Packers of dry groceries stack small cartons on pallets by hand, at about 400 rows an hour, and the top layers are the ones that injure people. They need a palletizing robot arm, complete with whatever holds it at working height and whatever grips the cartons. The control cabinet is supplied separately.

Cartons measure 204 × 210 × 236 mm (the last is the height), weigh up to 6 kg and arrive four abreast at 214 mm pitch. Their lids are dusty, folded shut and not reliably taped. Pallets stand on any side of the robot. Other lines will fit their own, heavier tools.

The packer runs the robot two shifts a day in a hall full of card dust, and its own fitters repair it. They must be able to change oil, cables and worn joints on site. The hall has a 2.5 t truck, 400 V three-phase current and air at 6 bar.

The maker builds automation machinery. It has its own machining, welding, painting and electronics assembly, and regular suppliers of castings, forgings, mouldings, sheet metal, gears, springs and circuit boards.

| Target or limit | Value |
|---|---|
| Yearly volume | 800 |
| Load on the tool face, gripper included | 180 kg |
| Reach from the turning axis to the tool's centre | 3.15 m |
| Carton feet above the floor, with the tool's centre 1.5 to 2.6 m out | 150 to 1,800 mm |
| Turn of the arm / of the tool | full circle / ±270° |
| Rate, with a 100° swing | 400 rows an hour |
| Tool face | ISO 9409-1-200-6-M12 |
| Area of the floor fixings | 1,200 × 1,200 mm at most |
| Mass, complete | 2,400 kg at most |
| Safety | ISO 10218-1, with a hard stop for the arm's turn and a way to move the arm without drive power |
| Selling price without cabinet | about €70,000 |

The designer's answer:

**What 180 kg at 3.15 m asks**

The cartons weigh only 24 kg a row. The rated load is for other tools, and it sizes the arm. Pallet work needs four motions: turn, out, up, and turn the tool. The tool always stays level.

A six-axis arm would need a tilt drive in the wrist to hold 180 kg at 260 mm, or 459 N m. Each kilogram out there costs the upper arm's drive 13 N m (9.81 × 1.35 m). I use two levelling rods and a triangular link instead. They keep the wrist level without a motor, which also serves the price.

**Two arms and one lift**

The lower arm is 1,280 mm long and the upper arm 1,350 mm. The shoulder lies 300 mm from the waist axis, and the tool 260 mm beyond the wrist pivot. With the arms 160° apart the pivots span 2,590 mm, so the reach is 300 + 2,590 + 260 = 3,150 mm.

The highest carton at 2.6 m puts the wrist pivot 2,652 mm above the floor. From a base on the floor the shoulder would be 2,745 mm away, which is too far. An 800 mm stand shortens this to 2,290 mm.

The stand is welded from 120 mm square legs and 100 × 120 mm rails, with a 45° brace in each face and a 30 mm top plate. I allow 30 kN m of overturning in an emergency stop. Over the legs' 1,131 mm diagonal, and with the weight, that is 31 kN on one leg, or 14 MPa.

**Keeping the elbow's motor at the shoulder**

A drive at the elbow would hang about 84 kg there and add 1,050 N m to the lower arm's load. Instead, two identical drives face each other in the frame's cheeks, 430 mm apart inside. One turns the lower arm. The other turns a 500 mm crank, and a parallel bar carries its motion to the upper arm's tail. The arms stay 20° to 160° apart, because at 20° the bar's lever is already down to 171 mm.

**Torque, and why there is a spring**

Each arm drive has a 5 kW motor with 30 N m at stall and a 185:1 cycloidal reducer: 30 × 185 × 0.85 = 4,700 N m without end at low speed, and 11,800 N m peak. With estimated weights the lower arm asks up to 7,200 N m. That would take a 46 N m motor and a reducer above the 4,900 N m size.

A spring balancer between elbow and frame is cheaper. At full lean it pulls 13.6 kN on a 275 mm lever, which is 3.7 kN m. The worst remaining load is about 3,700 N m. The upper arm asks about 3,100 N m without help.

The waist uses the same motor. A 44:116 gear pair and a 70:1 hollow reducer give 184.5:1, hence 4,400 N m. At 130°/s the motors turn at 4,000 rpm. Wound for 1.5 N m per ampere, they then generate 1.5/√3 × 419 = 363 V, below the 400 V supply. The gear pair runs at 23 m/s, so I buy it ground, with the reducer.

The tool axis has a 1.5 kW motor and 81:1, which gives 410 N m. Spinning the loaded gripper, an estimated 13 kg m², up to 300°/s in 0.3 s takes about 230 N m.

**A full circle with a hard stop**

A fixed pin would use up part of the circle. The waist's 72 mm stop pin therefore rocks ±16° in a pocket of the base, and the frame's lug pushes it over. The drive's peak is limited to 9,800 N m, which is 33 kN at 300 mm radius. Some 95 mm above the pocket's knee, that bends the shank to 85 MPa.

**Iron where it is cheap, aluminium where it is far out**

At 800 a year, sand castings suit the large hollow shapes; welded arms would need long seams and still need the same machining. Base, frame, arms, crank, bar and link are ductile iron. Cores leave walls of 18 mm in the lower arm and 10 mm in the upper. The wrist housing is A356 aluminium, because its weight acts on both arms.

The arm joints' shafts and pins are turned from 42CrMo4. The levelling rods are 38 × 5 mm S355 tube with cast steel eyes welded on; an estimated peak of 14 kN stresses the tube to 27 MPa. Elbow, wrist, link and rod eyes turn on taper roller bearings, and the balancer's eyes on self-aligning ones, so that nothing skews its rod.

**Holding cartons whose lids cannot be trusted**

Suction cups would lift by dusty, loose flaps. A clamp holds the sides instead. One jaw is a fixed padded plate. The other is a beam close under the deck, with four shoes that press on the top 26 mm of the cartons, where the closed flaps back the card.

Two 50 mm cylinders at 2.5 bar give 245 N a carton. With a friction of 0.6, to be tested, on two faces that holds 294 N against a weight of 59 N. The jaw opens 90 mm. Deck, beams and jaws are aluminium; the gripper weighs an estimated 90 kg.

**Cables through the turning joints**

The harness rises through an 80 mm tube in the waist. Its clamps stand 480 mm apart, so half a turn twists it 375° a metre. Motor wires are single fine-stranded conductors, loose in a braid. A second harness serves the arm and plugs into the first in the lower arm's foot, so it can be renewed without disturbing the first. Air and signals cross the tool axis in a bought swivel.

Motors, reducers, bearings, seals, cylinders, valves and connectors are also bought. Gaskets and lip seals are there to keep the card dust out of joints and motors.

**Building and mending it**

The order is stand, base, waist reducer and frame. Then crank and lower arm are hung between the cheeks as one unit, and both reducers enter from outside. Upper arm, bar, wrist, rods, balancer and gripper follow.

Fitters can reach either arm reducer by removing its motor and cover while a hoist holds the arm; for the waist reducer the frame must be lifted off. Oil drains through plugs and capped couplings. Four buttons on the base release the brakes by hand, as long as the cabinet's 24 V supply is on. A backup battery must feed them when it is off, so that a trapped person can still be freed; its size and place have to be worked out. If someone lies under the arm, a truck or hoist must bear it first, because it sinks when its brake opens.

**Check against the brief**

- Load of 180 kg: to be tested. Estimated weight takes 3,700 of 4,700 N m at low speed. At 130°/s the motor's 5 kW give only about 1,900 N m without end, so fast strokes draw on its peak, and the arm motors' heating has to be worked out.
- Reach: met, 3,150 mm.
- Working heights: met at all four corners of the zone, where the lower arm leans −18° to 70° (limits −42° and 85°) and the upper arm dips 2° to 95° (limits −20° and 120°). The fixed jaw's strip hangs 12 mm below the cartons' feet, so either it stays outside the pallet's edge or the row drops the last 12 mm; the packer has yet to say which will do.
- Turns: met, ±180° and ±300°.
- Rate: to be tested. With an estimated 4,500 kg m² a 100° swing takes 1.8 s at best, out of 9 s for the cycle. There and back, the root-mean-square torque is then 9,800 × √(3.6 / 9) = 6,200 N m, above the waist's 4,400, so the swings must be slower. The whole cycle must be calculated on that basis.
- Two shifts a day in card dust: not shown. The lives of reducers and bearings must be calculated for this duty, and the seals tried in dust.
- Tool face: met for the bolt circle, threads and 125 mm pilot; missed for the rim, which is 226 mm across where the standard has 250, so tools must centre in the pilot. The flange must grow to 250 mm, and the swivel's arm, which rises 122 mm from the tool's axis, must move outwards to clear it.
- Floor area: met, 1,040 × 1,040 mm over the feet.
- Mass: to be tested; estimated at 2,130 kg.
- Safety: missed for moving the arm without drive power, as the battery and the pulsed buttons are lacking; the rest is to be tested. The waist pin bends in a full-speed crash and is then renewed; whether it stops the arm's 11.6 kJ (½ × 4,500 × 2.27²) within its pocket is still to be worked out. The arms' rubber dampers take only about 385 J each, so they stop a jogged arm; at full speed the controller's limits must act first. An arm that sinks freely under 3,700 N m gains as much in 6° (385 / 3,700 = 0.10 rad), so the buttons of the two arm drives, when held, must open their brakes only in short pulses, whose length has to be worked out. Waist and tool don't sink, and their brakes must stay open while someone pushes them round.
- Price: not costed. Three equal main motors, two equal arm drives, the passive wrist, the balancer, iron castings and sawn tube serve it.

Other trade-offs remain. The balancer's springs are not shot-peened, so they are long and soft, and their life is to be tested. The stop pin's friction takes some of the waist's torque while the lug pushes it over. The stand's top is not machined after welding, so the base needs shims.

The model below still lacks the wider flange, the battery and the pulsed brake buttons. I won't release the robot until all three are in.

design.py (build123d, millimetres) builds the pieces and their assembly, and ends with product, the parts list, where each made piece names the folder of its shop programs. Its other words: bodies: what moves as one, the first standing still; joins: how the copies of a body hold; joints: a tree, each at 0 in the pose drawn; stops: copies that meet at the end of a range; loops: pins that close a linkage; couples: gears, screws, belts and cables; followers: pushed along until they touch; springs: their two ends; order: each copy with the way it comes from, and how far; show: about six seconds of the product at work; stands: false if it is held, hung or bolted down; mounted: what a wall, door or bench holds; pushed: stays until it is moved on; yearly: how many are made in a year; spec: the ratings, loads, sizes and flows of such a product; drives: what moves each axis; tools: tool points with their payload; unit: two parts of one bought reducer or screw; harnesses: wires and cables with their ends, holds and runs, cut to length. Part 1 of 5:

FILE: design.py
"""Four-axis palletizing robot, 180 kg at 3.15 m, on its stand, with a carton clamp."""
import functools
import math
from collections import defaultdict, namedtuple

from build123d import *


# ---------------------------------------------------------------- axes and pose
STAND_H = 800
SHOULDER_X, SHOULDER_Z = 300, 815
LOWER_L, UPPER_L, CRANK_L = 1280, 1350, 500
TOOL_X, TOOL_Z = 260, -250
REAR_HORN, FRONT_HORN = (-420, 155), (345, 310)  # short sides of the two levelling parallelograms
WAIST_A, LOWER_A, UPPER_A, TOOL_A = -72, 35.5, 39.5, -18
WAIST_RANGE, LOWER_RANGE, UPPER_RANGE, TOOL_RANGE = (-180, 180), (-42, 85), (-20, 120), (-300, 300)
ELBOW_RANGE = (-70, 70)  # axis 3 less axis 2: the controller keeps the arms 20 to 160 degrees apart
BALANCER_RANGE, BALANCER_SWING = (1005, 1246), (-84, 80)  # what these ranges ask of the balancer: eye to eye, and its turn on the elbow from the pose as drawn
DRAFT, STOCK, LEAD_IN = 2, 3, 0.8  # castings: draft, machining stock, chamfer at the mouth of a seat
PRESS, PILOT_PLAY = 0.04, 0.04  # interference of a pressed ring; play of a pilot, H7/h6
SLIP = 0.03  # play of a shaft that is screwed into its seat, and of the bearing cones that are set on it
CORD, CORD_RECESS = 3, (8, 2.4)  # O-ring cord; its recess or groove, on diameter and in depth
DOWEL_D, DOWEL_IN, DOWEL_OUT = 10, 20, 10  # a dowel clocks each case and each output of the main reducers
ZERO_PIN_D = 12  # the setting pin, which finds the zeros of axes 1 to 3 through two reamed holes each

GASKET_T, GASKET_SET = 2, 1.6  # flat rubber, free and screwed down
WASHERS = {"Washer M6": (6.4, 12, 1.6), "Washer M8": (8.4, 16, 1.6), "Washer M24": (25, 44, 4), "Toothed washer M5": (5.3, 10, 0.6), "Toothed washer M6": (6.4, 11, 0.7), "Conical washer M16": (16.9, 24, 2.8)}
OIL_PLUGS = {20: (1.5, 14, 25, 4), 10: (1, 8, 14, 3)}  # DIN 908: pitch, length, collar and its thickness

# ---------------------------------------------------------------- stand and base
STAND_W, STAND_TOP_T, STAND_TUBE, STAND_RAIL_H, STAND_WALL = 920, 30, 120, 100, 5  # top, rails and legs are flush outside
FOOT_W, FOOT_T, ANCHOR_PITCH = 240, 20, 184
LOW_RAIL_Z = 130
BRACE_TUBE, BRACE_WALL, BRACE_A = 100, 4, 45
TERMINAL_BOX, TERMINAL_LID_H, TERMINAL_BOX_AT = (220, 300, 120), 16, (-350, 630)  # on the stand's rear face: y and z of its middle
TERMINAL_WALL, TERMINAL_FIXINGS, TERMINAL_LID_SCREWS = 4, (60, 210), (200, 280)
TERMINAL_GLANDS, TERMINAL_PITCH, TERMINAL_V, FIELD_CABLE_D = {"robot": (-20, 26), "cabinet": (-38, 64), "cell": (-2, 64)}, 6, 20, 9
BASE_PCD, BASE_LIFT, BASE_BOLT_Z, NECK_Z, NECK_T = 800, 4, 85, 215, 46
BASE_BOLT_A = [q + a for q in (45, 135, 225, 315) for a in (-7.5, 7.5)]
SLEEVE_D, SLEEVE_IN_STAND, SLEEVE_IN_BASE = 45, 6, 14
BOX_H, BOX_HALF, BOX_REAR, BOX_HEEL, PANEL_X = 214, 375, -721, -595, -520  # the hood over the connectors, at the rear of the base
PANEL_W, PANEL_Y, PANEL_H, PANEL_T, PANEL_Z = (248, 172, 236), (31, 249, -217), 176, 3, 102  # connector plate, brake plate, signal plate
PANEL_SCREWS = [[(u * (w / 2 - 12), v * (PANEL_H / 2 - 11)) for u in (-1, 1) for v in (-1, 1)] for w in PANEL_W]
PANEL_WINDOWS = [(-100, 106, -70, 70, 6), (-62, 62, -62, 62, 14), (-104, 94, -62, 62, 14)]  # in the casting, behind each plate
BRIDGE_H, BRIDGE_T, STOP_PIN_X = 200, 30, -300
STOP_D, STOP_CONE = 72, (198, 274, 28)  # the stop pin; foot, tip and tip diameter of its cone
STOP_PIVOT_Z, STOP_KNEE_Z, STOP_ROCK = 80, 155, 16  # it rocks in a pocket of the base, so that the waist reaches both ends
STOP_AXLE, STOP_BOSS_HALF, STOP_LUG_Z = (12, 100), 56, 240  # the spring pin that it rocks on, the boss round its pocket, and the tip of the frame's lug
TOP_COVER, TOP_COVER_X, TOP_COVER_SUNK, TOP_WINDOW = (210, 670), -505, 6, (25, 85, -290, 290)  # a cover lies in the hood's top, over the backs of the connectors
TOP_COVER_SCREWS = [(u, v) for u in (-90, 95) for v in (-320, -107, 107, 320)]
WAIST_DRAIN_R, WAIST_DRAIN_A, WAIST_DRAIN_Z, DRAIN_D, DRAIN_PLUG = 118, 100, 192, 10, (16, 1.5, 10)  # the waist's oil leaves through its carrier and the base's neck; DIN 906
RAMP_X, RAMP_HALF, RAMP_Z, RAMP_SLOPE = (215, 390), 60, 92, 0.3  # the flat on the front of the cone
GAUGE_HOLES_X = (345, 280)  # they take the calibration gauge; the setting pin drops through the frame into the first
LIFTING_EAR, LIFTING_EAR_R, LIFTING_EAR_T = (-332, 150), 34, 28

# ---------------------------------------------------------------- frame
DRUM_Z, DRUM_R, DECK_Z, FLOOR_Z, DECK_HALF = 280, 290, 385, 440, 330
GEAR_ROOM_Z = 408
CHEEK_IN, CHEEK_OUT, CHEEK_R = 215, 320, 248
HUB_Y, CASE_Y, MOTOR_Y = 185, 245, 345  # reducer output, reducer flange seat, motor flange
COVER_D, COVER_RIM, COVER_PCD, COVER_PILOT, COVER_SCREWS = 442, 10, 420, 392, 16
OIL_R, OIL_A = 165, (-85, 95)
STOP_PAD_A = [s * a for s in (1, -1) for a in (8, 24, 40, 56, 72, 112, 128, 144)]
CABLE_SLOT, CHEEK_BOSS = (305, 520), (484, 644)
STOP_R, STOP_A, STOP_WEDGE = 230, -53, 21.5  # dampers run on this radius, and land flat on a wedge inside each cheek 1.5 degrees past their range
DAMPER, DAMPER_PLATE_T, DAMPER_SCREWS = (70, 40, 34), 4, [(-18, 0), (18, 0)]  # 5 MPa under the loaded arm, 20 under a drive's peak
ZERO_R, ZERO_A = 236, -118  # the setting pin goes through a cheek into a damper lug with axis 2 at 0, or axis 3 at 22 degrees
WAIST_MOTOR_A = 120
GAUGE_PINS, GAUGE_PIN_DEPTH = [(252, -238, 1070), (252, 212, 1098)], 15  # pins for the calibration gauge, on top of the cheeks
GEAR_MODULE, PINION_TEETH, WHEEL_TEETH, GEAR_W = 2.5, 44, 116, 25
SUN_PCD, SUN_BORE, SUN_PILOT, SUN_TOP = 120, 94, 104, 146
TUBE_D, TUBE_BORE, TUBE_L, TUBE_PILOT, TUBE_PCD, TUBE_FLANGE = 90, 80, 250, 95, 120, 136
TUBE_LEAD, TUBE_TRACK = 10, 40  # from its lower end: the cone that opens the seal's lip, and the hard track
SPOT_FACE = 2
BOARD_AT, BOARD_LEDGE_Y, BOARD_FLOOR_Y = (138, 524), 258, 296  # the measurement board lies in the left cheek
HATCH_W, HATCH_H, HATCH_T = 200, 140, 3
HATCH_SCREWS = [(u, v) for u in (-90, 90) for v in (-60, 60)]

# ---------------------------------------------------------------- links
LOWER_HALF, LOWER_WALL, UPPER_HALF, UPPER_WALL = 135, 18, 82, 10
FORK_IN, FORK_OUT, BOSS_Y, STUB_SEAT, STUB_GAP = 97, 150, 94, 30, 28  # forks at elbow and wrist, and the upper arm between them
BAR_HALF, BAR_FORK_IN, BAR_FORK_OUT, BAR_EYE_R = 35, 39, 72, 56
BAR_PAD_D, BAR_PLAY = 96, 0.25  # the milled pads inside the bar's forks, and the play of each thrust washer against them
ELBOW_HUB_R, SETTING_GAP = 56, 1  # the hub right across the keel; room behind the cone that sets a pivot's preload
BAR_PIN_TIP, BAR_PIN_HEAD, BAR_PIN_STOP, WASHER_PILOT = 46, 56, 44, 8  # the pin is stepped, and goes in until its head meets the floor of its seat
LOWER_ROWS = [(60, -198, 40), (210, -216, 30), (360, -217, 27), (510, -205, 27), (660, -187, 32), (810, -164, 42), (960, -136, 53), (1110, -104, 62), (1260, -66, 63)]  # x, front, rear
UPPER_ROWS = [(-350, 62, 176), (-270, 68, 256), (-190, 75, 313), (-100, 83, 334), (20, 90, 331), (200, 93, 309), (400, 86, 281), (600, 65, 249), (800, 36, 213), (1000, 5, 170), (1180, -25, 122), (1335, -50, 66)]  # x, underside, top
CRANK_ROWS = [(-480, -70, -40, -50, 48), (-410, -82, -40, -76, 50), (-340, -122, -66, -92, 52), (-270, -165, -112, -102, 56), (-200, -180, -140, -112, 72), (-130, -180, -145, -120, 104)]  # x, y, y, z, z
WINDOWS, WINDOW_R = [((-12, 229), (172, 204)), ((434, 184), (622, 153))], 32
ARM_PADS = [(362, 188), (1140, 50)]  # pairs of holes in both sides of the upper arm
ARM_PAD_PITCH, LEFT_PAD, NOSE_BOSS = 40, (720, 136), (1250, 104)  # the left side has a third pair; a small boss stands on top of the nose
LOWER_LUGS, CRANK_LUGS = [(-35, -1), (152, 1)], [(90, -1), (-96, 1)]  # angle of each damper lug, and the way that it faces
LUG_HALF, LUG_HEEL, DAMPER_Y = 22, 112, 163  # a buttress runs from the back of each lug into the hub: 50 MPa under a drive's peak
FOLD_STOPS = [((376, 36), 20, -72), ((1022, 66), -16, 38)]  # dampers on the lower arm's back meet the crank, or the upper arm's tail, just past ELBOW_RANGE: place, tilt, y
GREASE_Y, GREASE_PLUG = 139, (8, 1, 8)  # the ports of the elbow and wrist bearings; DIN 906: thread, pitch, length
FOOT_ROOM_Y, CRANK_WALL_Y = 142, (-84, -96)  # inside the lower arm's foot: the back of its hub, and the wall that shuts the crank bearing in
LOWER_ROD_Y, UPPER_ROD_Y, BALANCER_Y = -387, -160, 270
LINK_IN, LINK_PARTING, LINK_FACE, LINK_OUT, LINK_CAP_PCD = -162, -192, -240, -365, 104
HORN_OUT = 130  # outer face of the wrist's side plates
POT_R, POT_TOP, POT_BOTTOM, POT_ROOF = 108, -106, -187, -130
FLANGE_D, FLANGE_T, FLANGE_PCD, FLANGE_PILOT, FLANGE_RECESS = 226, 40, 200, 125, 17  # holes, pilot and dowel of ISO 9409-1-200-6-M12
FLANGE_SUMP_Z, FLANGE_DRAIN_A = 22, 135  # the flange shuts the wrist reducer's bore, and is drilled from its rim to drain it
HORN_PLATE, HORN_PLATE_AT, HORN_PLATE_SCREWS = (246, 150, 4), (330, 198), [(318, 236), (342, 140)]
WRIST_BOX, WRIST_BOX_LID, WRIST_BOX_AT = (260, 120, 55), 18, (398, 186)  # the arm harness ends in this box on the horn plate; x of its back, which clears the upper arm with the damper of axis 3 half squeezed, and z of its middle
WRIST_BOX_FIXINGS = [Vector(-WRIST_BOX[0] / 2, v, z) for v, z in ((45, 25), (-24, 25), (-47, 10))]
WRIST_BOX_SOCKETS, SOCKET_H = {"box power": (72, 40, 20), "box brake": (72, 4, 12), "box resolver": (72, -28, 12), "lead power": (110, 4, 20), "lead resolver": (110, -32, 12)}, 14  # place and diameter
ROD_D, ROD_WALL = 38, 5
EYE_R, EYE_HALF, EYE_NECK, EYE_SOCKET, EYE_PCD = 47, 25, 80, 20, 68
EYE_Z, EYE_RIB = 27, (28, 32)  # from the face that carries the pin: middle of the eye, and the rib between its bearings
WRIST_PIN_COLLAR, WRIST_PIN_PILOT, HORN_BOSS_Y = (66, 7), (40, 10), -85  # the pin in the aluminium horn: diameter and length of its collar and pilot
POT_RELIEF = (4, 22, 54)  # the band round the front of the pot: depth, height, and where it begins ahead of axis 4
BALANCER_EYE = (40, 272)  # its lower eye, from axis 2
CAN_D, CAN_BORE, CAN_TOP, CAN_END, LID_T = 220, 210.2, 68, 730, 22  # drawn tube 220 x 5, honed
HEAD_TOP, HEAD_T = 54, 18
GUIDE_BUSH, WIPER, GUIDE_BAND = (90, 40), (95, 7), (1.5, 9.7)  # in the lid: outside and length; on the piston: thickness, and width of its groove
PULL_ROD_D, PULL_ROD_TRACK, PISTON_Z, PISTON_T = 85, (120, 640), 914, 16
# Wire, outside diameter, active coils, free length; the outer is wound right-handed and the inner left. Together they give 7.8 to 13.6 kN, with the coil gaps of EN 13906.
# A stroke to the lowest pallet layer takes their wire through 260 MPa, which it endures without peening; the full stroke ends at 660 MPa.
SPRINGS = {"outer": (19, 204, 14.25, 945), "inner": (15, 160, 17.75, 915)}
SPRING_STEP, SPRING_GUIDE = (165, 8), (127, 60)  # on lid and piston: a step centres the outer spring and carries the inner, which a spigot keeps from buckling
PISTON_NUT_Z, PISTON_PORTS = PISTON_Z + 2, (104, 4, 10)  # the nut is sunk in the piston; circle, number and size of the air ways through it
CLAMP_STEM = UPPER_HALF - UPPER_WALL
FOOT_CLAMP, WALL_CLAMPS = (50, -40), {"middle": (480, -90), "top": (1010, -30)}  # cable clamps in the lower arm
BASE_CLAMP = (-205, 0, 102)  # low, so that the harness has a long rise to twist in
FRAME_CLAMP, WRIST_CLAMP, MOTOR_CLAMP_Y = (160, 0), (92, -70), 170

# ---------------------------------------------------------------- gripper, from the middle of the tool flange
SWIVEL_H, SWIVEL_PCD = 110, 110
GRIP_TOP, GRIP_T, GRIP_X, GRIP_HALF = -188, 12, (-315, 400), 430
GRIP_UNDER = GRIP_TOP - GRIP_T
SPACER_D, SPACER_BORE = 160, 70
BEAM, CROSS_BEAM_Y = 40, 150
FIXED_JAW_T, FIXED_JAW_Z, JAW_REBATE, PAD_T, PAD_Z = 20, (-530, -144), 9, 6, (-528, -305)  # above the deck the fixed jaw is thinner
STRIP_T, STRIP_Z, STRIP_ROWS, TOE_Z = 8, (-614, -408), (-422, -514), (-603, -531)  # a thin strip lies outside it
CARTON, CARTON_Z, CARTON_PITCH = (204, 210, 236), -602, 214
JAW_BEAM, JAW_BEAM_GAP, JAW_STROKE = (50, 100), 3, 90  # the moving jaw runs close under the deck
JAW_RELIEF = (2 * CROSS_BEAM_Y + 20, 12)  # across its top, to pass the screw heads
# Each shoe presses on a carton's top edge, which the closed flaps back. At the regulator's 2.5 bar that is 245 N, and the rubber holds five times the carton's weight.
STEM_D, STEM_L, STEM_PITCH = 20, 39, 160
SHOE_LEG, SHOE_WALL, SHOE_L, SHOE_PAD = 50, 6, 196, (190, 26, 4)  # one angle to each carton
RAIL_Y, RAIL_X, RAIL_PITCH, RAIL_H, CARRIAGE_W, CARRIAGE_HOLES = 260, (-130, 110), 60, 40, 48, (35, 35)  # size 25: the jaw tips each carriage with 130 N m at 6 bar
CYLINDER_AT, CYLINDER_L, CYLINDER_HOLES, CYLINDER_NOSE = (157, 385, -268), 206, 46.5, 37  # ISO 15552, bore 50
HANGER = (80, 108, 20)
HOSE_CLAMP_X, HOSE_PITCH, HOSE_CLAMP_H = 130, 28, 20
VALVE_AT, FILTER_AT, JUNCTION_AT, RECEIVER_AT = (40, -303), (322, -245), (225, -215), (-205, -220)
REGULATOR_AT, SERVICE_AT, SERVICE_H, SERVICE_PITCH = (12, -385), (-205, -405), 22, 32
SWITCH_X = 256  # the switch on the near cylinder
SWITCH_D, SWITCH_TIP = 6, 58  # its sensing cartridge, and how far the tip lies behind the cylinder's front face: over the piston while the jaw grips
BOOM_D, BOOM_L, BOOM_AT = 28, 330, (290, -325, -146)

# ---------------------------------------------------------------- bought units
Motor = namedtuple("Motor", "width length cover flange pcd screw pilot shaft out key")
MAIN_MOTOR = Motor(184, 236, 24, 18, 200, 12, 130, 35, 79, (10, 8, 50))
WRIST_MOTOR = Motor(104, 176, 8, 12, 115, 8, 80, 19, 35, (6, 6, 20))  # its low cover clears the upper arm with the damper of axis 3 half squeezed
Reducer = namedtuple("Reducer", "body flange flange_z case_z pcd screw angles carrier height spigot out_pcd out_screw out_angles sun crank_r face_rings dowel_a", defaults=[(), 0])
POSTS = [q + a for q in (60, 180, 300) for a in (-22.5, -7.5, 7.5, 22.5)]
ARM_REDUCER = Reducer(320, 370, (60, 85), (10, 100), 346, 12, [11.25 + 22.5 * k for k in range(16)], 280, 103, 110, 220, 16, POSTS, 50, 80, (180, 260))
WAIST_REDUCER = Reducer(380, 456, (13, 65), (13, 115), 420, 16, [-160, -140, -120, -100, -60, -43, -26, -9, 9, 26, 43, 60, 162, 180], 320, 118, 160, 250, 16, POSTS, 134, 114, (180, 290), -80)
WRIST_REDUCER = Reducer(160, 212, (5, 23), (5, 60), 186, 8, [15 + 30 * k for k in range(12)], 136, 62, 60, 100, 10, [q + a for q in (60, 180, 300) for a in (-15, 15)], 28, 40)
TAPERS = {"32006": (30, 55, 17), "32010": (50, 80, 20), "32014": (70, 110, 25)}
LOCK_NUTS = {"KM6": (30, 45, 7, 1.5), "KM10": (50, 70, 11, 1.5), "KM14": (70, 92, 12, 2)}
CRANK_BEARING, BAR_BEARING, BALANCER_BEARING = (150, 190, 20), (50, 80, 40), (30, 62, 20)
CAGE_ROOM = {"32006": (49, 5), "32010": (72, 5)}  # bore and depth behind a cup, for the cage
ELBOW_CUP_Y, WRIST_CUP_Y, LINK_CUP_Y, CRANK_BEARING_Y, CRANK_SEAL_Y = 112, 110, (-194, -328), -100, -137
SEALS = {"Eye seal": (40, 55, 7), "Balancer seal": (40, 62, 7), "Wrist seal": (58, 72, 8), "Link seal": (60, 80, 8), "Elbow seal": (80, 100, 10), "Cover seal": (60, 72, 4), "Crank seal": (160, 190, 13), "Tube seal": (90, 110, 12)}
MEASURE_BOARD, MEASURE_HOLES = (130, 80), [(u, v) for u in (-60, 0, 60) for v in (-35, 35)]
BRAKE_BOARD, BRAKE_HOLES, BRAKE_BOARD_V = (110, 60), [(u, v) for u in (-50, 0, 50) for v in (-25, 25)], -24
BRAKE_BUTTONS, BUTTON_D, BUTTON_DEPTH = [(u, 40) for u in (-42, -14, 14, 42)], 16, 33
MEASURE_PLUGS = {5: -42, 1: -21, 3: 0, 4: 21, 2: 42}  # the serial link (5) and the resolvers, along the board
RESOLVER_LEAD_D, DATA_LEAD_D = 4, 4.7  # thin, so that they bear 500 and 430 degrees of twist a metre
CELL_AT, CELL_PEGS = (6, -20), [(2.75, 6), (49.25, -6)]  # its AA holder: plus pin, and the two pegs from there
BOARD_T, BOARD_R, STANDOFF_H = 1.6, 2, 12
G_QUARTER = (13.16, 1.337)  # pipe thread G1/4: diameter and pitch
PITCH = {3: 0.5, 4: 0.7, 5: 0.8, 6: 1, 8: 1.25, 10: 1.5, 12: 1.75, 16: 2, 20: 2.5, 24: 3}
HEAD_D = {3: 5.5, 4: 7, 5: 8.5, 6: 10, 8: 13, 10: 16, 12: 18, 16: 24, 20: 30, 24: 36}  # ISO 4762
CLEAR = {3: 3.4, 4: 4.5, 5: 5.5, 6: 6.6, 8: 9, 10: 11, 12: 13.5, 16: 17.5, 20: 22, 24: 30}

X, Y, Z, ORIGIN = Vector(1, 0, 0), Vector(0, 1, 0), Vector(0, 0, 1), Vector(0, 0, 0)
SIDES = (1, -1)


# ================================================================ sketches and features
def polar(r, angle, y=0):
    """A point in the plane of the arms."""
    return Vector(r * math.cos(math.radians(angle)), y, r * math.sin(math.radians(angle)))


def circle(pcd, angles, z=0):
    """Points on a bolt circle about Z: so many, evenly spaced, or at these angles."""
    angles = [360 * (k + 0.5) / angles for k in range(angles)] if isinstance(angles, int) else angles
    return [Vector(pcd / 2 * math.cos(math.radians(a)), pcd / 2 * math.sin(math.radians(a)), z) for a in angles]


def xz(point, y=0):
    return Vector(point[0], y, point[1])


def radial(point):
    return Vector(point.X, point.Y, 0).normalized()


def facing(at, way, x=None):
    """A place whose Z points this way."""
    way = Vector(way).normalized()
    x = Vector(x) if x is not None else Y if abs(way.X) > 0.99 else X - way * way.X
    return Plane(Vector(at), x_dir=x, z_dir=way).location


def spot(place, *at):
    return (place * Pos(Vector(*at))).position


def aim(place, way=Z):
    return spot(place, way) - place.position


def tangents(rounds):
    """For each line of an outline, the angle of its outward normal."""
    return [math.atan2(b[1] - a[1], b[0] - a[0]) - math.acos((a[2] - b[2]) / math.dist(a[:2], b[:2])) for a, b in zip(rounds, [*rounds[1:], rounds[0]])]


def outline(rounds):
    """A closed outline of lines and arcs, anticlockwise round circles (u, v, r); a negative r is a hollow corner."""
    if len(rounds) == 1:
        return Wire.make_circle(rounds[0][2], Plane((*rounds[0][:2], 0)))
    rim = lambda c, a: Vector(c[0] + c[2] * math.cos(a), c[1] + c[2] * math.sin(a))
    normals, edges = tangents(rounds), []
    for k, (a, b) in enumerate(zip(rounds, [*rounds[1:], rounds[0]])):
        sweep = (normals[k] - normals[k - 1]) % math.tau - (math.tau if a[2] < 0 else 0)
        edges += [Edge.make_three_point_arc(*(rim(a, normals[k - 1] + sweep * t) for t in (0, 0.5, 1))), Edge.make_line(rim(a, normals[k]), rim(b, normals[k]))]
    return Wire(edges)


def oblong(u0, u1, v0, v1, r):
    return [(u0 + r, v0 + r, r), (u1 - r, v0 + r, r), (u1 - r, v1 - r, r), (u0 + r, v1 - r, r)]


def centred(w, h, r):
    return oblong(-w / 2, w / 2, -h / 2, h / 2, r)


def pad(rounds, z0, z1, edge=0, draft=DRAFT, plane=Plane.XY, root=0):
    """An outline extruded from z0 to z1 with draft; edge and root round its two rims."""
    way = plane.z_dir * math.copysign(1, z1 - z0)
    face = plane.offset(z0) * Face(outline(rounds))
    with BuildPart() as part:
        extrude(face if face.normal_at().dot(way) > 0 else -face, abs(z1 - z0), taper=draft)
        for radius, end in ((edge, -1), (root, 0)):
            if radius:
                fillet(part.faces().sort_by(Axis(ORIGIN, way))[end].edges(), radius)
    return part.part.solid()


def slab(rounds, y0, y1, edge=0, draft=DRAFT, root=0):
    """The same for an outline (x, z, r) in the plane of the arms."""
    return pad(rounds, -y0, -y1, edge, draft, Plane.XZ, root)


def twin(rounds, half, edge=0, draft=DRAFT, y=0):
    """A slab to both sides of the parting."""
    return slab(rounds, y, y + half, edge, draft).fuse(slab(rounds, y, y - half, edge, draft))


def beam(rows, corner, crown=(0, 0)):
    """A loft along X through rounded sections (x, y0, y1, z0, z1); crown raises a ridge on the parting, below and above."""
    sections = []
    for x, y0, y1, z0, z1 in rows:
        rounds = oblong(y0, y1, z0 + crown[0], z1 - crown[1], corner)
        if any(crown):
            rounds = [rounds[0], (0, z0 + corner, corner), *rounds[1:3], (0, z1 - corner, corner), rounds[3]]
        sections.append(Plane.YZ.offset(x) * outline(rounds))
    return Solid.make_loft(sections)


def rod(d, z0, z1, place=Location()):
    return Solid.make_cylinder(d / 2, abs(z1 - z0), Plane(place).offset(min(z0, z1)))


def block(x0, x1, y0, y1, z0, z1):
    return Solid.make_box(abs(x1 - x0), abs(y1 - y0), abs(z1 - z0), Plane((min(x0, x1), min(y0, y1), min(z0, z1))))


def spun(points, blends=()):
    """Points (r, z) revolved about Z; blends are (index of a point, radius)."""
    with BuildPart() as part:
        with BuildSketch(Plane.XZ) as half:
            Polygon(*points, align=None)
            for k, radius in blends:
                fillet(half.vertices().sort_by_distance((*points[k], 0))[0], radius)
        revolve(axis=Axis.Z)
    return part.part.solid()


def blend(shape, radius):
    """Adds a shape to the part that is being built, with a fillet where they meet."""
    add(shape)
    fillet(edges(Select.NEW), radius)


# Machined features. "at" lies on the finished face, and "way" points out of the metal.
Facing = namedtuple("Facing", "at way d inner", defaults=[0])  # a face that is cast with stock
Seat = namedtuple("Seat", "at way d depth cored lead", defaults=[0, LEAD_IN])  # a milled bore with a flat floor
Spigot = namedtuple("Spigot", "at way d depth outer")  # a milled pilot, and the shoulder round it
Gap = namedtuple("Gap", "at way d width")  # two round pads that face each other across Y, milled from the side
Channel = namedtuple("Channel", "at way along length width depth")  # a straight slot or rebate, open at both ends
Drilling = namedtuple("Drilling", "at way d depth tap thread pitch ream", defaults=[0, 0, 0, False])


def tapped(at, way, size, thread, pitch=None):
    pitch = pitch or PITCH[size]
    return Drilling(Vector(at), way, round(size - pitch, 1), thread + 2 * pitch, size, thread, pitch)


def tapped_through(at, way, size, wall, pitch=None):
    return tapped(at, way, size, wall + math.ceil(2.4 * (pitch or PITCH[size])), pitch)


def drilled(at, way, d, depth, ream=False):
    return Drilling(Vector(at), way, d, depth, ream=ream)


def tight(d):
    """The seat for a pressed ring."""
    return d - PRESS


def dowel_hole(at, way):
    return drilled(at, way, DOWEL_D, DOWEL_IN + 3, True)


def dowels(r):
    """Where a reducer takes them: in its case, and in its output."""
    return circle(r.pcd, [r.dowel_a])[0], circle(r.out_pcd, [22.5])[0]


def grease_port(at, way, wall):
    return tapped_through(at, way, GREASE_PLUG[0], wall, GREASE_PLUG[1])


def sealed_seat(at, way, d, depth, cored):
    """An O-ring's recess, and below it a pilot bore with its lead-in."""
    wider, sunk = CORD_RECESS
    return [Seat(Vector(at), way, d + wider, sunk, cored, 0), Seat(Vector(at) - way * sunk, way, d, depth - sunk, cored, 0.5)]


def removed(cut):
    """The metal that a feature takes away."""
    if isinstance(cut, Channel):
        return facing(cut.at, cut.way, cut.along) * block(-cut.length / 2 - 1, cut.length / 2 + 1, -cut.width / 2, cut.width / 2, -cut.depth, 1)
    r = cut.d / 2
    if isinstance(cut, Gap):
        return rod(cut.d + 2, -cut.width / 2, cut.width / 2, facing(cut.at, Y))
    if isinstance(cut, Seat):
        mouth = [(r, -cut.lead), (r + cut.lead, 0), (r + cut.lead, STOCK)] if cut.lead else [(r, STOCK)]
        points = [(0, -cut.depth), (r, -cut.depth), *mouth, (0, STOCK)]
    elif isinstance(cut, Spigot):
        points = [(r, -cut.depth), (cut.outer / 2, -cut.depth), (cut.outer / 2, 1), (r - LEAD_IN - 1, 1), (r, -LEAD_IN)]
    else:
        mouth = [(r, -cut.thread), (cut.tap / 2, -cut.thread), (cut.tap / 2, 1)] if cut.tap else [(r, 1)]
        points = [(0, -cut.depth - 0.6 * r), (r, -cut.depth), *mouth, (0, 1)]
    return facing(cut.at, cut.way) * spun(points)


def machine(cuts):
    """Takes the features off the part that is being built."""
    for cut in cuts:
        if isinstance(cut, (Seat, Spigot, Gap, Channel)):
            add(removed(cut), mode=Mode.SUBTRACT)
    if holes := [removed(cut) for cut in cuts if isinstance(cut, Drilling)]:
        add(holes, mode=Mode.SUBTRACT)


def machined(skin, rooms, cuts):
    """A casting: its skin, less its cores, less what is machined."""
    with BuildPart() as part:
        add(skin)
        for room in rooms:
            add(room, mode=Mode.SUBTRACT)
        machine(cuts)
    return part.part


# ================================================================ base
BASE_PLAN = [(-250, -305, 120), (130, -275, 150), (235, -165, 150), (265, 0, 150), (235, 165, 150), (130, 275, 150), (-250, 305, 120)]
BASE_BOLTS = circle(BASE_PCD, BASE_BOLT_A)
SLEEVES = [BASE_BOLTS[0], BASE_BOLTS[4]]
PANELS = [facing((PANEL_X, y, PANEL_Z), -X, -Y) for y in PANEL_Y]
BASE_DRAINS = [drilled((0, s * 385, 96), Z, 9, 100) for s in SIDES]
GAUGE_HOLES = [Vector(x, 0, RAMP_Z + RAMP_SLOPE * (RAMP_X[1] - x) - 5) for x in GAUGE_HOLES_X]
TOP_COVER_AT = Pos(TOP_COVER_X, 0, BOX_H - TOP_COVER_SUNK)
WAIST_OIL_WAY, WAIST_DRAIN = circle(2 * WAIST_DRAIN_R, [WAIST_DRAIN_A])[0], circle(428, [WAIST_DRAIN_A], WAIST_DRAIN_Z)[0]
STOP_PIVOT = Vector(STOP_PIN_X, 0, STOP_PIVOT_Z)
BASE_CUTS = [
    *[Facing(p, -Z, 72) for p in BASE_BOLTS],
    *[Seat(p, -Z, SLEEVE_D, SLEEVE_IN_BASE + 1) for p in SLEEVES],
    Facing(Z * NECK_Z, Z, 424, WAIST_REDUCER.spigot - 12),
    Seat(Z * NECK_Z, Z, WAIST_REDUCER.spigot, 8, WAIST_REDUCER.spigot - 12),
    *[Seat(p + Z * (BASE_BOLT_Z + 14), Z, 53, 14, 0, 0) for p in BASE_BOLTS],
    *[drilled(p + Z * BASE_BOLT_Z, Z, CLEAR[24], BASE_BOLT_Z + 2) for p in BASE_BOLTS],
    *[tapped(p, Z, 16, 33) for p in circle(WAIST_REDUCER.out_pcd, POSTS, NECK_Z)],  # blind, as oil stands in them
    dowel_hole(dowels(WAIST_REDUCER)[1] + Z * NECK_Z, Z),
    *[cut for p in GAUGE_HOLES for cut in (Seat(p + Z * 10, Z, 26, 10, 0, 0), drilled(p, Z, ZERO_PIN_D, 20, True))],
    *[drilled(xz(LIFTING_EAR, s * BOX_HALF), Y * s, 24, LIFTING_EAR_T + 8) for s in SIDES],
    *[tapped(spot(panel, u, v, 0), -X, 6, 12) for panel, points in zip(PANELS, PANEL_SCREWS) for u, v in points],
    *[tapped(spot(TOP_COVER_AT, u, v, 0), Z, 6, 24) for u, v in TOP_COVER_SCREWS],
    tapped(BASE_CLAMP, -Z, 8, 16),
    drilled(STOP_PIVOT - X * STOP_BOSS_HALF, -X, STOP_AXLE[0], 2 * STOP_BOSS_HALF + 2),
    drilled(WAIST_OIL_WAY + Z * NECK_Z, Z, DRAIN_D, NECK_Z - WAIST_DRAIN_Z + 2), drilled(WAIST_DRAIN, radial(WAIST_DRAIN), DRAIN_D + 2, 102),
    tapped(WAIST_DRAIN, radial(WAIST_DRAIN), DRAIN_PLUG[0], 16, DRAIN_PLUG[1]),
    *BASE_DRAINS,
]


@functools.cache
def base_skin():
    """A shell on eight feet, with a hood at the rear."""
    with BuildPart() as hood:
        add(pad(oblong(BOX_REAR - 8, -346, -BOX_HALF, BOX_HALF, 22), BASE_LIFT, BOX_H, 8))
        with BuildSketch(Plane.XZ):
            Polygon((BOX_REAR - 12, 0), (BOX_HEEL, 0), (BOX_REAR - 12, BOX_H), align=None)
            Polygon((-340, 160), (-340, BOX_H + 2), (-386, BOX_H + 2), align=None)
        extrude(amount=BOX_HALF + 10, both=True, mode=Mode.SUBTRACT)
        add(TOP_COVER_AT * pad(centred(TOP_COVER[0] + 10, TOP_COVER[1] + 10, 17), 0, 20, 0, -10, root=2), mode=Mode.SUBTRACT)
    with BuildPart() as ramp:
        add(pad(oblong(*RAMP_X, -RAMP_HALF, RAMP_HALF, 10), 80, 160))
        split(bisect_by=Plane((RAMP_X[1], 0, RAMP_Z), z_dir=(RAMP_SLOPE, 0, 1)), keep=Keep.BOTTOM)
    (x, z), r = LIFTING_EAR, LIFTING_EAR_R
    with BuildPart() as ears:
        add([Pos(x, s * (BOX_HALF - LIFTING_EAR_T / 2 - 3)) * pad(oblong(-70, 70, -LIFTING_EAR_T / 2, LIFTING_EAR_T / 2, 4), 40, BOX_H) for s in SIDES])
        add(slab([(x - 30, 20, r), (x + 12, 20, r), (x, z, r), (x - 22, z, r)], -BOX_HALF, BOX_HALF, draft=0), mode=Mode.INTERSECT)
    with BuildPart() as part:
        add(pad(BASE_PLAN, BASE_LIFT, 90, 16, 4))
        add(spun([(0, 70), (384, 70), (380, 89), (250, 128), (214, 178), (212, NECK_Z), (0, NECK_Z)], [(3, 80), (4, 30)]))
        blend(hood.part, 8)
        blend(pad(oblong(-420, -150, -122, 122, 30), BASE_LIFT, BRIDGE_H, 14), 6)
        add([pad([(p.X, p.Y, 36)], BASE_LIFT, 0) for p in BASE_BOLTS])
        add([ramp.part, *ears.solids()])
        add([pad([(p.X, p.Y, 46) for p in BASE_BOLTS[k:k + 2]], BASE_BOLT_Z + SPOT_FACE, 125, 0, -10, root=4) for k in (0, 6)], mode=Mode.SUBTRACT)  # hollows round the front bolts
    return part.part


def stop_pocket():
    """At each end of its swing the stop pin lies along a flank. A wall backs its foot, and above the knee it has room to bend."""
    lean, foot, lip, half = math.radians(STOP_ROCK), STOP_PIVOT_Z + 15, BRIDGE_H - 6, STOP_D / 2 + 1.4
    flank = lambda z: (z - STOP_PIVOT_Z) * math.tan(lean) + (STOP_D / 2 + 0.1) / math.cos(lean)
    mouth = flank(STOP_KNEE_Z) + lip - STOP_KNEE_Z
    side = [(flank(foot), 40), (flank(foot), foot), (flank(STOP_KNEE_Z), STOP_KNEE_Z), (mouth, lip)]
    with BuildPart() as part:
        with BuildSketch(Plane.YZ.offset(STOP_PIN_X)) as section:
            Polygon(*side, *[(-y, z) for y, z in side[::-1]], align=None)
            fillet(section.vertices().group_by(Axis.Y)[2], 20)
        extrude(amount=half, both=True)
        extrude(part.faces().sort_by(Axis.Z)[-1], 30, taper=DRAFT)
    return part.part


@functools.cache
def base_rooms():
    """The ribbed hollow below, the recess for the three rear plates, and the windows behind them."""
    under = NECK_Z - NECK_T
    with BuildPart() as hollow:
        add(pad([(u, v, r - 30) for u, v, r in BASE_PLAN], BASE_LIFT - 1, 60, 12))
        add(spun([(0, 40), (372, 40), (368, 58), (222, 104), (186, 150), (184, under), (0, under)], [(3, 60), (5, 8)]))
        add(pad(oblong(PANEL_X + 22, -380, 28 - BOX_HALF, BOX_HALF - 28, 30), BASE_LIFT - 1, BOX_H - 26, 20))
        add(pad(oblong(-420, -120, -92, 92, 20), BASE_LIFT - 1, BRIDGE_H - BRIDGE_T, 10))
        add(pad([(-52, 70, 15), (52, 70, 15), (104, 106, 15), (104, 170, 15), (-104, 170, 15), (-104, 106, 15)], STOP_PIN_X - STOP_BOSS_HALF, STOP_PIN_X + STOP_BOSS_HALF, 6, 0, Plane.YZ, 6),
            mode=Mode.SUBTRACT)  # boss round the stop pin
        add(pad([(STOP_PIN_X + STOP_BOSS_HALF, 0, 15), (*BASE_CLAMP[:2], 15)], under + 5, BASE_CLAMP[2]), mode=Mode.SUBTRACT)  # rib for the cable clamp
        add([stop_pocket(), TOP_COVER_AT * pad(oblong(*TOP_WINDOW, 14), -40, 30)])
        add(pad([(0, 0, WAIST_REDUCER.spigot / 2 - 3)], under - 1, NECK_Z + 30))
        add([pad([(p.X, p.Y, 40) for p in BASE_BOLTS[k:k + 2]], 80, 0) for k in range(0, 8, 2)], mode=Mode.SUBTRACT)
        add([Rot(0, 0, a) * pad([(205, 0, 14), (400, 0, 14)], 150, 24) for a in (0, 70, 110, -70, -110)], mode=Mode.SUBTRACT)  # ribs
    recess = facing(X * PANEL_X, -X, -Y) * pad(oblong(28 - BOX_HALF, BOX_HALF - 28, -20, BOX_H - 18, 5), 0, PANEL_X - BOX_REAR + 20, draft=0)
    return [hollow.part, recess, *[panel * pad(oblong(*window), 5, -34, draft=0) for panel, window in zip(PANELS, PANEL_WINDOWS)]]


def make_base():
    return machined(base_skin(), base_rooms(), BASE_CUTS)


# ================================================================ frame
SHOULDER = Vector(SHOULDER_X, 0, SHOULDER_Z)
FRAME_HORN, EAR = SHOULDER + xz(REAR_HORN, LOWER_ROD_Y + EYE_Z), SHOULDER + xz(BALANCER_EYE, BALANCER_Y - EYE_Z)
WAIST_MOTOR = circle(GEAR_MODULE * (PINION_TEETH + WHEEL_TEETH), [WAIST_MOTOR_A], FLOOR_Z)[0]
CHEEK = [(62, 420, 32), (420, 420, 32), (SHOULDER_X, SHOULDER_Z, CHEEK_R), (62, 700, 32)]
CHEEK_HORN = [(-30, 672, -62), (90, 640, 40), (SHOULDER_X - 40, SHOULDER_Z + 60, 184), (FRAME_HORN.X, FRAME_HORN.Z, 58)]
HATCH = facing(xz(BOARD_AT, CHEEK_IN), -Y)
WAIST_OIL_PORTS = circle(324, (-150, -90), FLOOR_Z - SPOT_FACE)  # filled through one while the other lets the air out
FRAME_DRAINS = [drilled((x, y, FLOOR_Z), Z, 9, 58) for x, y in ((345, 110), (345, -110), (-192, -250), (-170, 305), *[(u * 243, v * 55) for u in SIDES for v in SIDES], (-215, -125), (195, -155))]  # they also hold the casting on the machine
CHEEK_HOLES = [drilled((x, s * CHEEK_OUT, z), Y * s, 9, 108) for x, z in ((56, 630), CHEEK_BOSS, (230, 480), (380, 480)) for s in SIDES]


def pin_seat(at, way):
    """Where a rod pin screws in: a spot face, a locating bore and a thread."""
    return [Facing(at, way, 68), Seat(at, way, 30, 15), tapped(at - way * 15, way, 20, 30)]


def cheek_cuts(s):
    # Opposite seats are milled in two set-ups, from the same jig-drilled holes, where a boring mill would bore them in line
    way, r = Y * s, ARM_REDUCER
    outer, seat = facing(SHOULDER + way * CHEEK_OUT, way), facing(SHOULDER + way * CASE_Y, way)
    return [
        Facing(outer.position, way, COVER_D + 2, COVER_PILOT - 10),
        *sealed_seat(outer.position, way, COVER_PILOT, 8, COVER_PILOT - 10),
        Facing(seat.position, way, r.flange + 4, r.body - 10),
        *sealed_seat(seat.position, way, r.body, CASE_Y - CHEEK_IN + 1, r.body - 10),
        *[tapped(spot(outer, p), way, 8, 18) for p in circle(COVER_PCD, COVER_SCREWS)],
        *[tapped(spot(seat, p), way, r.screw, 18) for p in circle(r.pcd, r.angles)],
        dowel_hole(spot(seat, dowels(r)[0]), way),
        drilled(SHOULDER + polar(ZERO_R, ZERO_A, s * CHEEK_OUT), way, ZERO_PIN_D, CHEEK_OUT - CHEEK_IN + 4, True),
        *[tapped((x, s * DECK_HALF, 410), way, 24, 36) for x in (-100, 100)],  # for the fork-lift pockets
    ]


FRAME_CUTS = [
    Facing(Z * DRUM_Z, -Z, 464, WAIST_REDUCER.body - 8),
    *sealed_seat(Z * DRUM_Z, -Z, WAIST_REDUCER.body, 17, WAIST_REDUCER.body - 8),
    Facing(WAIST_MOTOR, Z, 246, MAIN_MOTOR.pilot - 6),
    *sealed_seat(WAIST_MOTOR, Z, MAIN_MOTOR.pilot, 7, MAIN_MOTOR.pilot - 6),
    Facing(Z * FLOOR_Z, Z, TUBE_FLANGE + 4, TUBE_D - 8),
    *sealed_seat(Z * FLOOR_Z, Z, TUBE_PILOT, FLOOR_Z - GEAR_ROOM_Z + 1, TUBE_D - 8),
    *[cut for p in WAIST_OIL_PORTS for cut in (Seat(p + Z * SPOT_FACE, Z, 28, SPOT_FACE, 0, 0), tapped_through(p, Z, 20, p.Z - GEAR_ROOM_Z, 1.5))],
    *cheek_cuts(1), *cheek_cuts(-1), *pin_seat(FRAME_HORN, -Y), *pin_seat(EAR, Y),
    *[cut for p in circle(WAIST_REDUCER.pcd, WAIST_REDUCER.angles, FLOOR_Z) for cut in (Seat(p, Z, 28, SPOT_FACE, 0, 0), drilled(p, Z, CLEAR[16], FLOOR_Z - DRUM_Z + 2))],
    dowel_hole(dowels(WAIST_REDUCER)[0] + Z * DRUM_Z, -Z), drilled((GAUGE_HOLES_X[0], 0, FLOOR_Z), Z, ZERO_PIN_D, 32, True),
    *[tapped(WAIST_MOTOR + p, Z, 12, 20) for p in circle(MAIN_MOTOR.pcd, 4)],
    *[tapped(p, Z, 6, 14) for p in circle(TUBE_PCD, 3, FLOOR_Z)],
    *[tapped(p + Z * 326, p.normalized(), 12, 18) for p in circle(2 * DRUM_R + 16, STOP_PAD_A)],
    *[tapped(spot(HATCH, u, v, 0), -Y, 6, 14) for u, v in HATCH_SCREWS],
    *[tapped(spot(HATCH, u, v, CHEEK_IN - BOARD_LEDGE_Y), -Y, 3, 8) for u, v in MEASURE_HOLES],
    *[tapped((*p, FLOOR_Z), Z, 8, 16) for p in (FRAME_CLAMP, *[(CABLE_SLOT[0], s * MOTOR_CLAMP_Y) for s in SIDES])],
    *[drilled(p, Z, 12, GAUGE_PIN_DEPTH + 3, True) for p in GAUGE_PINS],
    *FRAME_DRAINS, *CHEEK_HOLES,
]


def stop_wedge(r=8):
    """Along X. Each flank lies where the face of a damper lands."""
    corners = [polar(STOP_R + end * (DAMPER[0] / 2 - 2), STOP_WEDGE) + polar(LUG_HALF + DAMPER[2] + r - 2, STOP_WEDGE - 90) for end in SIDES]
    return [*[(p.X, -p.Z, r) for p in corners[::-1]], *[(p.X, p.Z, r) for p in corners]]


@functools.cache
def frame_skin():
    with BuildPart() as part:
        add(rod(2 * DRUM_R, DRUM_Z + 4, DECK_Z + 10))
        add([facing(p + Z * 330, p, Z.cross(p)) * pad(oblong(-33, 33, -43, 60, 6), -10, 8, 2) for p in circle(2 * DRUM_R, STOP_PAD_A)])
        add(pad(oblong(-215, 180, -DECK_HALF, DECK_HALF, 30), DECK_Z, FLOOR_Z, 5, 0, root=5))
        add(pad([(130, -270, 30), (420, -270, 30), (420, -211, 30), (700, 0, -310), (420, 211, 30), (420, 270, 30), (130, 270, 30)], DECK_Z, FLOOR_Z, 8, 0, root=8))
        add(pad([(0, 0, DRUM_R + 10)], DECK_Z, FLOOR_Z, 6, 0, root=6))
        blend(slab(oblong(-45, 45, DRUM_Z + 8, DECK_Z + 20, 8), -280, 2 - DECK_HALF, 4), 12)  # boss under the deck
        add(pad([(-6, STOP_LUG_Z + 6, 6), (6, STOP_LUG_Z + 6, 6), (34, 306, 6), (-34, 306, 6)], 240, 20 - STOP_PIN_X, 3, 0, Plane.YZ, 3))  # the lug that meets the stop pin
        for s in SIDES:
            add(slab(CHEEK, s * CHEEK_IN, s * (CHEEK_OUT - 2), 20, root=6))
            add(slab([(SHOULDER_X, SHOULDER_Z, COVER_D / 2 + 1)], s * (CHEEK_OUT - 12), s * CHEEK_OUT))
            add(Pos(SHOULDER) * Rot(0, -STOP_A, 0) * slab(stop_wedge(), s * (CHEEK_IN + 8), s * 144, 3))
            add(slab([(434, FLOOR_Z - 12, 11), (482, 612, 11)], s * (CHEEK_IN + 8), s * 190, 6))  # rib from the wedge to the floor
            add(slab([(CABLE_SLOT[0] + u, CABLE_SLOT[1], 39) for u in (-22, 22)], s * (CHEEK_OUT - 8), s * (CHEEK_OUT + 2), 3))  # rim of the cable slot
            add(slab([(*CHEEK_BOSS, 13)], s * (CHEEK_OUT - 20), s * CHEEK_OUT, 2))
        add(slab(CHEEK_HORN, -268, 2 - CHEEK_OUT, 14, root=10))
        blend(slab([(FRAME_HORN.X, FRAME_HORN.Z, 33)], -310, FRAME_HORN.Y), 12)
        add(slab([(EAR.X, EAR.Z, EYE_R + 6)], CHEEK_OUT - 1, EAR.Y - 3), mode=Mode.SUBTRACT)  # room for the balancer's eye
        blend(slab([(EAR.X - 85, EAR.Z - 46, 14), (EAR.X + 68, EAR.Z - 68, 14), (EAR.X, EAR.Z, 42)], 196, EAR.Y - 3, 5, root=5), 12)
        add(slab([(EAR.X, EAR.Z, 32)], EAR.Y - 8, EAR.Y))
        add([rod(26, SHOULDER_Z + 232, z, Pos(x, y)) for x, y, z in GAUGE_PINS])
        split(bisect_by=Plane.XY.offset(EAR.Z + 38), keep=Keep.BOTTOM)  # a flat to stand on while the drum is faced
    return part.part

@functools.cache
def frame_rooms():
    with BuildPart() as ring:  # lightening under the drum
        add(spun([(232, DRUM_Z - 9), (266, DRUM_Z - 9), (264, GEAR_ROOM_Z), (234, GEAR_ROOM_Z)], [(2, 10), (3, 10)]))
        add(Rot(0, 0, WAIST_MOTOR_A) * block(200, DRUM_R, -72, 72, FLOOR_Z - 118, FLOOR_Z), mode=Mode.SUBTRACT)
        add(block(200, DRUM_R, -40, 40, STOP_LUG_Z, DRUM_Z + 32), mode=Mode.SUBTRACT)  # a bridge backs the stop lug
    rooms = [ring.part, pad([(0, 0, WAIST_REDUCER.body / 2 - 4)], DRUM_Z - 9, GEAR_ROOM_Z, 8, 0), rod(TUBE_D - 6, DECK_Z, FLOOR_Z + 9),
             rod(MAIN_MOTOR.pilot - 6, -100, 9, Pos(WAIST_MOTOR)), pad(oblong(312, 372, -275, 275, 20), DECK_Z - 5, FLOOR_Z - 26, 8)]
    sump = spun([(0, 0), (24, 0), (30, 6), (30, 35), (24, 41), (0, 41)])  # for the oil
    for s in SIDES:
        inner = s * (CHEEK_IN - 3)
        rooms += [
            slab([(SHOULDER_X, SHOULDER_Z, COVER_PILOT / 2 - 3)], s * (CHEEK_OUT + 9), s * CASE_Y, draft=0),
            slab([(SHOULDER_X, SHOULDER_Z, ARM_REDUCER.body / 2 - 4)], inner, s * (CASE_Y + 9), draft=0),
            slab(oblong(BOARD_AT[0] - 80, BOARD_AT[0] + 80, BOARD_AT[1] - 52, BOARD_AT[1] + 52, 14), inner, BOARD_LEDGE_Y if s > 0 else -BOARD_FLOOR_Y, 6),
            slab(oblong(BOARD_AT[0] - 70, BOARD_AT[0] + 70, BOARD_AT[1] - 28, BOARD_AT[1] + 28, 14), inner, s * (BOARD_FLOOR_Y - 2), 6),
            slab([(258, 464, 14), (415, 464, 14), (436, 542, 14), (258, 572, 14)], inner, s * BOARD_FLOOR_Y, 6),
            slab(oblong(BOARD_AT[0] - 76, BOARD_AT[0] + 76, FLOOR_Z - 4, BOARD_AT[1] - 42, 14), s * (CHEEK_IN + 20), s * (BOARD_FLOOR_Y - 8), 6),
            *[facing(SHOULDER + polar(208, a, s * (CASE_Y + 4)), Y * s, -polar(1, a)) * sump for a in (-49, 199)],
            slab([(88, 612, 11), (150, 612, 11), (70, 690, 11)], inner, s * BOARD_FLOOR_Y, 5),
            slab([(CABLE_SLOT[0] - 22, CABLE_SLOT[1], 30), (CABLE_SLOT[0] + 22, CABLE_SLOT[1], 30)], s * (CHEEK_OUT + 9), s * (BOARD_FLOOR_Y - 9)),
            facing(SHOULDER + polar(CHEEK_R, 15, s * 262), polar(1, 15), Y) * pad(oblong(-26, 26, -32, 32, 14), 6, -28, 6),  # lifting pocket
        ]
    return rooms


@functools.cache
def frame_casting():
    return machined(frame_skin().fuse(rod(464, DRUM_Z, DRUM_Z + 10)), frame_rooms(), [])


def make_frame():
    return machined(frame_casting(), [], FRAME_CUTS)


# ================================================================ gearbox cover and motor covers
COVER_H = MOTOR_Y - CHEEK_OUT
OIL_PORTS = circle(2 * OIL_R, OIL_A, COVER_H - 2)
COVER_CUTS = [
    Spigot(Z * -6, -Z, COVER_PILOT - PILOT_PLAY, 6, COVER_D + 6),
    Facing(Z * COVER_H, Z, 250, MAIN_MOTOR.pilot - 10),
    *sealed_seat(Z * COVER_H, Z, MAIN_MOTOR.pilot, COVER_H - 1, MAIN_MOTOR.pilot - 10),
    *[Seat(p, Z, 24, 10, 0, 0) for p in circle(COVER_PCD, COVER_SCREWS, COVER_RIM + 10)],
    *[drilled(p, Z, CLEAR[8], COVER_RIM + 1) for p in circle(COVER_PCD, COVER_SCREWS, COVER_RIM)],
    *[tapped(p, Z, 12, 20) for p in circle(MAIN_MOTOR.pcd, 4, COVER_H)],
    *[tapped_through(p, Z, 20, COVER_H - 5, 1.5) for p in OIL_PORTS],
]


def gearbox_cover_skin():
    r, pilot, bore = COVER_D / 2, COVER_PILOT / 2, MAIN_MOTOR.pilot / 2 - 4
    with BuildPart() as part:
        add(spun([(bore - 1, 3), (pilot - 16, 3), (pilot - 12, -6), (pilot + 3, -6), (pilot + 4, -STOCK), (r - 0.3, -STOCK), (r, 3), (r - 1, 16), (132, 20), (125, COVER_H), (bore, COVER_H)], [(1, 4), (7, 4)]))
        blend([pad([(p.X, p.Y, 19)], 12, p.Z, 2) for p in OIL_PORTS], 3)
        blend([pad([(p.X, p.Y, 14)], 5, -6, 2) for p in circle(MAIN_MOTOR.pcd, 4)], 3)  # these keep the motor's screw holes out of the oil
    return part.part


def make_gearbox_cover():
    return machined(gearbox_cover_skin(), [], COVER_CUTS)


def octagon(m, less=0):
    """The section of a motor: a square with its corners taken off."""
    r = 12
    a, b = m.width / 2 - r, 0.3 * m.width - r / 2
    return [(u, v, r - less) for u, v in ((a, -b), (a, b), (b, a), (-b, a), (-a, b), (-a, -b), (-b, -a), (b, -a))]


def lid_screws(m, z=0):
    return [Vector(u * (m.width / 2 - 11), v * 0.18 * m.width, z) for u in SIDES for v in SIDES]


def motor_cover_cuts(m):
    return [Facing(ORIGIN, -Z, 1.2 * m.width, 0.6 * m.width), *[drilled(p, Z, CLEAR[5], m.cover + 1) for p in lid_screws(m, m.cover)]]


def motor_cover_skin(m):
    with BuildPart() as hollow:
        add(pad(octagon(m, 4.5), -1, m.cover - 4, 3))
        add([pad([(p.X, p.Y, 5.5), (1.2 * p.X, p.Y, 6)], m.cover, -STOCK - 2) for p in lid_screws(m)], mode=Mode.SUBTRACT)
    with BuildPart() as part:
        add(pad(octagon(m), 0, m.cover, 4))
        add(hollow.part, mode=Mode.SUBTRACT)
    return part.part


def make_motor_cover(m=MAIN_MOTOR):
    return machined(motor_cover_skin(m), [], motor_cover_cuts(m))


def make_wrist_motor_cover():
    return make_motor_cover(WRIST_MOTOR)


# ================================================================ lower arm, crank and parallel bar
def damper_seats(lugs, s):
    return [facing(polar(STOP_R, a, s * DAMPER_Y) + polar(LUG_HALF, a + 90 * way), polar(1, a + 90 * way), polar(1, a)) for a, way in lugs]


def fold_seat(at, tilt, y):
    """It lies on the draft of its pad."""
    up, slope = polar(1, 90 + tilt), math.copysign(math.tan(math.radians(DRAFT)), y)
    return facing(xz(at, y) - up * y * slope, up + Y * slope, Y - up * slope)


LOWER_SEATS, CRANK_SEATS = damper_seats(LOWER_LUGS, 1) + [fold_seat(*stop) for stop in FOLD_STOPS], damper_seats(CRANK_LUGS, -1)


def stop_cuts(seats, lugs, s):
    """The dampers' threads, and the hole for the setting pin."""
    return [*[tapped(spot(seat, u, v, 0), aim(seat), 6, 10) for seat in seats for u, v in DAMPER_SCREWS], drilled(polar(ZERO_R, lugs[1][0], s * HUB_Y), Y * s, ZERO_PIN_D, 24, True)]


def damper_lugs(lugs, s):
    """Each has a flat for its damper, which runs into the hub in a fillet, and a rounded back."""
    tip, toe, bodies = STOP_R + DAMPER[0] / 2 + 6, STOP_R - DAMPER[0] / 2 - 2, []
    rounds = [(tip - 8, LUG_HALF - 8, 8), (toe, LUG_HALF + 40, -40), (128, LUG_HALF + 40, 8), (90, 0, 8), (92, -LUG_HEEL, 8), (tip - 30, -18, 30)]
    for a, way in lugs:
        bodies.append(Rot(0, -a, 0) * slab([(u, way * v, r) for u, v, r in rounds][::way], s * 143, s * (HUB_Y - 2), 3, 0))
    return bodies


def hub_cuts(s):
    """The face, pilot, dowel hole and blind threads for an arm reducer's output."""
    hub, r = facing(Y * s * HUB_Y, Y * s), ARM_REDUCER
    return [Facing(hub.position, Y * s, r.carrier + 6, r.spigot - 16), Seat(hub.position, Y * s, r.spigot, 8, r.spigot - 16),
            dowel_hole(spot(hub, dowels(r)[1]), Y * s), *[tapped(spot(hub, p), Y * s, 16, 28) for p in circle(r.out_pcd, POSTS)]]


def fork_cuts(x, boss, bearing, cup_y, seal):
    """Both lugs of a fork, each with a bearing seat and a seal seat."""
    cored = SEALS[seal][1] - 14
    return [cut for s in SIDES for cut in (
        Facing(Vector(x, s * FORK_OUT, 0), Y * s, boss, cored),
        Seat(Vector(x, s * FORK_OUT, 0), Y * s, tight(TAPERS[bearing][1]), FORK_OUT - cup_y, cored),
        Seat(Vector(x, s * cup_y, 0), Y * s, tight(SEALS[seal][1]), cup_y - FORK_IN + 1, cored))]


def bar_fork_room(rounds):
    """The core between the lugs; it leaves a pad with machining stock on each."""
    return twin(rounds, BAR_FORK_IN + STOCK, 5).cut(*[slab([(-CRANK_L, 0, BAR_PAD_D / 2)], s * (BAR_FORK_IN - STOCK), s * BAR_FORK_OUT, draft=0) for s in SIDES])


def bar_fork_gap(way):
    return Gap(X * -CRANK_L, way, BAR_PAD_D, 2 * BAR_FORK_IN)


def bar_fork_cuts():
    """The pin's bore through both lugs, and its lock screw."""
    at = lambda y: Vector(-CRANK_L, y, 0)
    return [Seat(at(-BAR_FORK_OUT), -Y, BAR_PIN_HEAD, BAR_FORK_OUT - BAR_PIN_STOP), Seat(at(-BAR_PIN_STOP), -Y, BAR_BEARING[0] + 1, BAR_PIN_STOP - BAR_FORK_IN + 1, 0, 0),
            Seat(at(BAR_FORK_OUT), Y, BAR_PIN_TIP, BAR_FORK_OUT - BAR_FORK_IN + 1),
            tapped_through((-CRANK_L - BAR_EYE_R, -55, 0), -X, 8, 32)]


LOWER_VENTS = [drilled((x, s * LOWER_HALF, z), Y * s, 9, LOWER_WALL + 2) for x, z in WALL_CLAMPS.values() for s in SIDES]
ELBOW_PORTS = [grease_port((LOWER_L + 66, s * GREASE_Y, 0), X, 11) for s in SIDES]
CRANK_PORT = grease_port((-70, CRANK_WALL_Y[1], 0), -Y, CRANK_WALL_Y[0] - CRANK_WALL_Y[1])
LOWER_CUTS = [
    *hub_cuts(1), *fork_cuts(LOWER_L, 134, "32014", ELBOW_CUP_Y, "Elbow seal"),
    Seat(Y * -138, -Y, tight(CRANK_BEARING[1]), 139 + CRANK_BEARING_Y, 170),  # its rollers float endwise, as both reducers locate their links
    *stop_cuts(LOWER_SEATS, LOWER_LUGS, 1),
    tapped(xz(FOOT_CLAMP, FOOT_ROOM_Y), -Y, 8, 16),
    *LOWER_VENTS, *ELBOW_PORTS, CRANK_PORT,
]


def elbow_lugs():
    return [slab([(1120, -18, 62), (LOWER_L, 0, 72)], s * (FORK_IN - 4), s * (LOWER_HALF - 3), 10) for s in SIDES]


def crank_wall():
    return slab([(0, 0, 108)], -104, CRANK_WALL_Y[0], 8)


@functools.cache
def lower_arm_skin():
    with BuildPart() as part:
        add(beam([(x, -LOWER_HALF, LOWER_HALF, front, rear) for x, front, rear in LOWER_ROWS], 26, (12, 4)))
        add(slab([(0, 0, 176), (80, -84, 112)], 96, 138, 14))
        add([slab([(0, 0, 124), (80, -84, 112)], -96, -138, 14), crank_wall()])
        blend(slab([(0, 0, 164)], 130, HUB_Y - 4, 6), 12)
        add(slab([(0, 0, ARM_REDUCER.carrier / 2 + 3)], HUB_Y - 10, HUB_Y))
        add(damper_lugs(LOWER_LUGS, 1))
        add(elbow_lugs())
        blend([slab([(LOWER_L, 0, 67)], s * 120, s * FORK_OUT) for s in SIDES], 3)
        blend([twin([(x - 18, z, 14), (x + 18, z + 2, 14)], 100, 6) for x, z in ((500, 22), (920, 47))], 12)  # pads for dress brackets
        add([Pos(xz(at)) * Rot(0, -tilt, 0) * slab(oblong(-DAMPER[1] / 2 - 7, DAMPER[1] / 2 + 7, -32, 0, 8), 0, y + math.copysign(DAMPER[0] / 2 + 3, y), 2) for at, tilt, y in FOLD_STOPS])
    return part.part


@functools.cache
def lower_arm_rooms():
    half = LOWER_HALF - LOWER_WALL
    with BuildPart() as room:
        add(beam([(x, -half, half, front + LOWER_WALL, rear - LOWER_WALL) for x, front, rear in LOWER_ROWS], 12, (12, 4)))
        add([block(0, 130, -200, 200, -300, 100), block(1170, 1300, -200, 200, -200, 100), *elbow_lugs()], mode=Mode.SUBTRACT)
    return [
        room.part,
        twin([(-250, -230, 60), (40, -260, 60), (95, -120, 60), (95, 200, 60), (-250, 200, 60)], 100, 45).cut(crank_wall()),  # open foot
        twin(oblong(1135, 1400, -160, 130, 30), FORK_IN, 20),  # elbow fork
        slab([(0, 0, 140)], 0, FOOT_ROOM_Y, 8), slab([(0, 0, 54)], 0, HUB_Y + 30), slab([(0, 0, 89)], CRANK_WALL_Y[1], -190, root=2),
        twin([(LOWER_L, 0, 49)], FORK_OUT + 30),
    ]
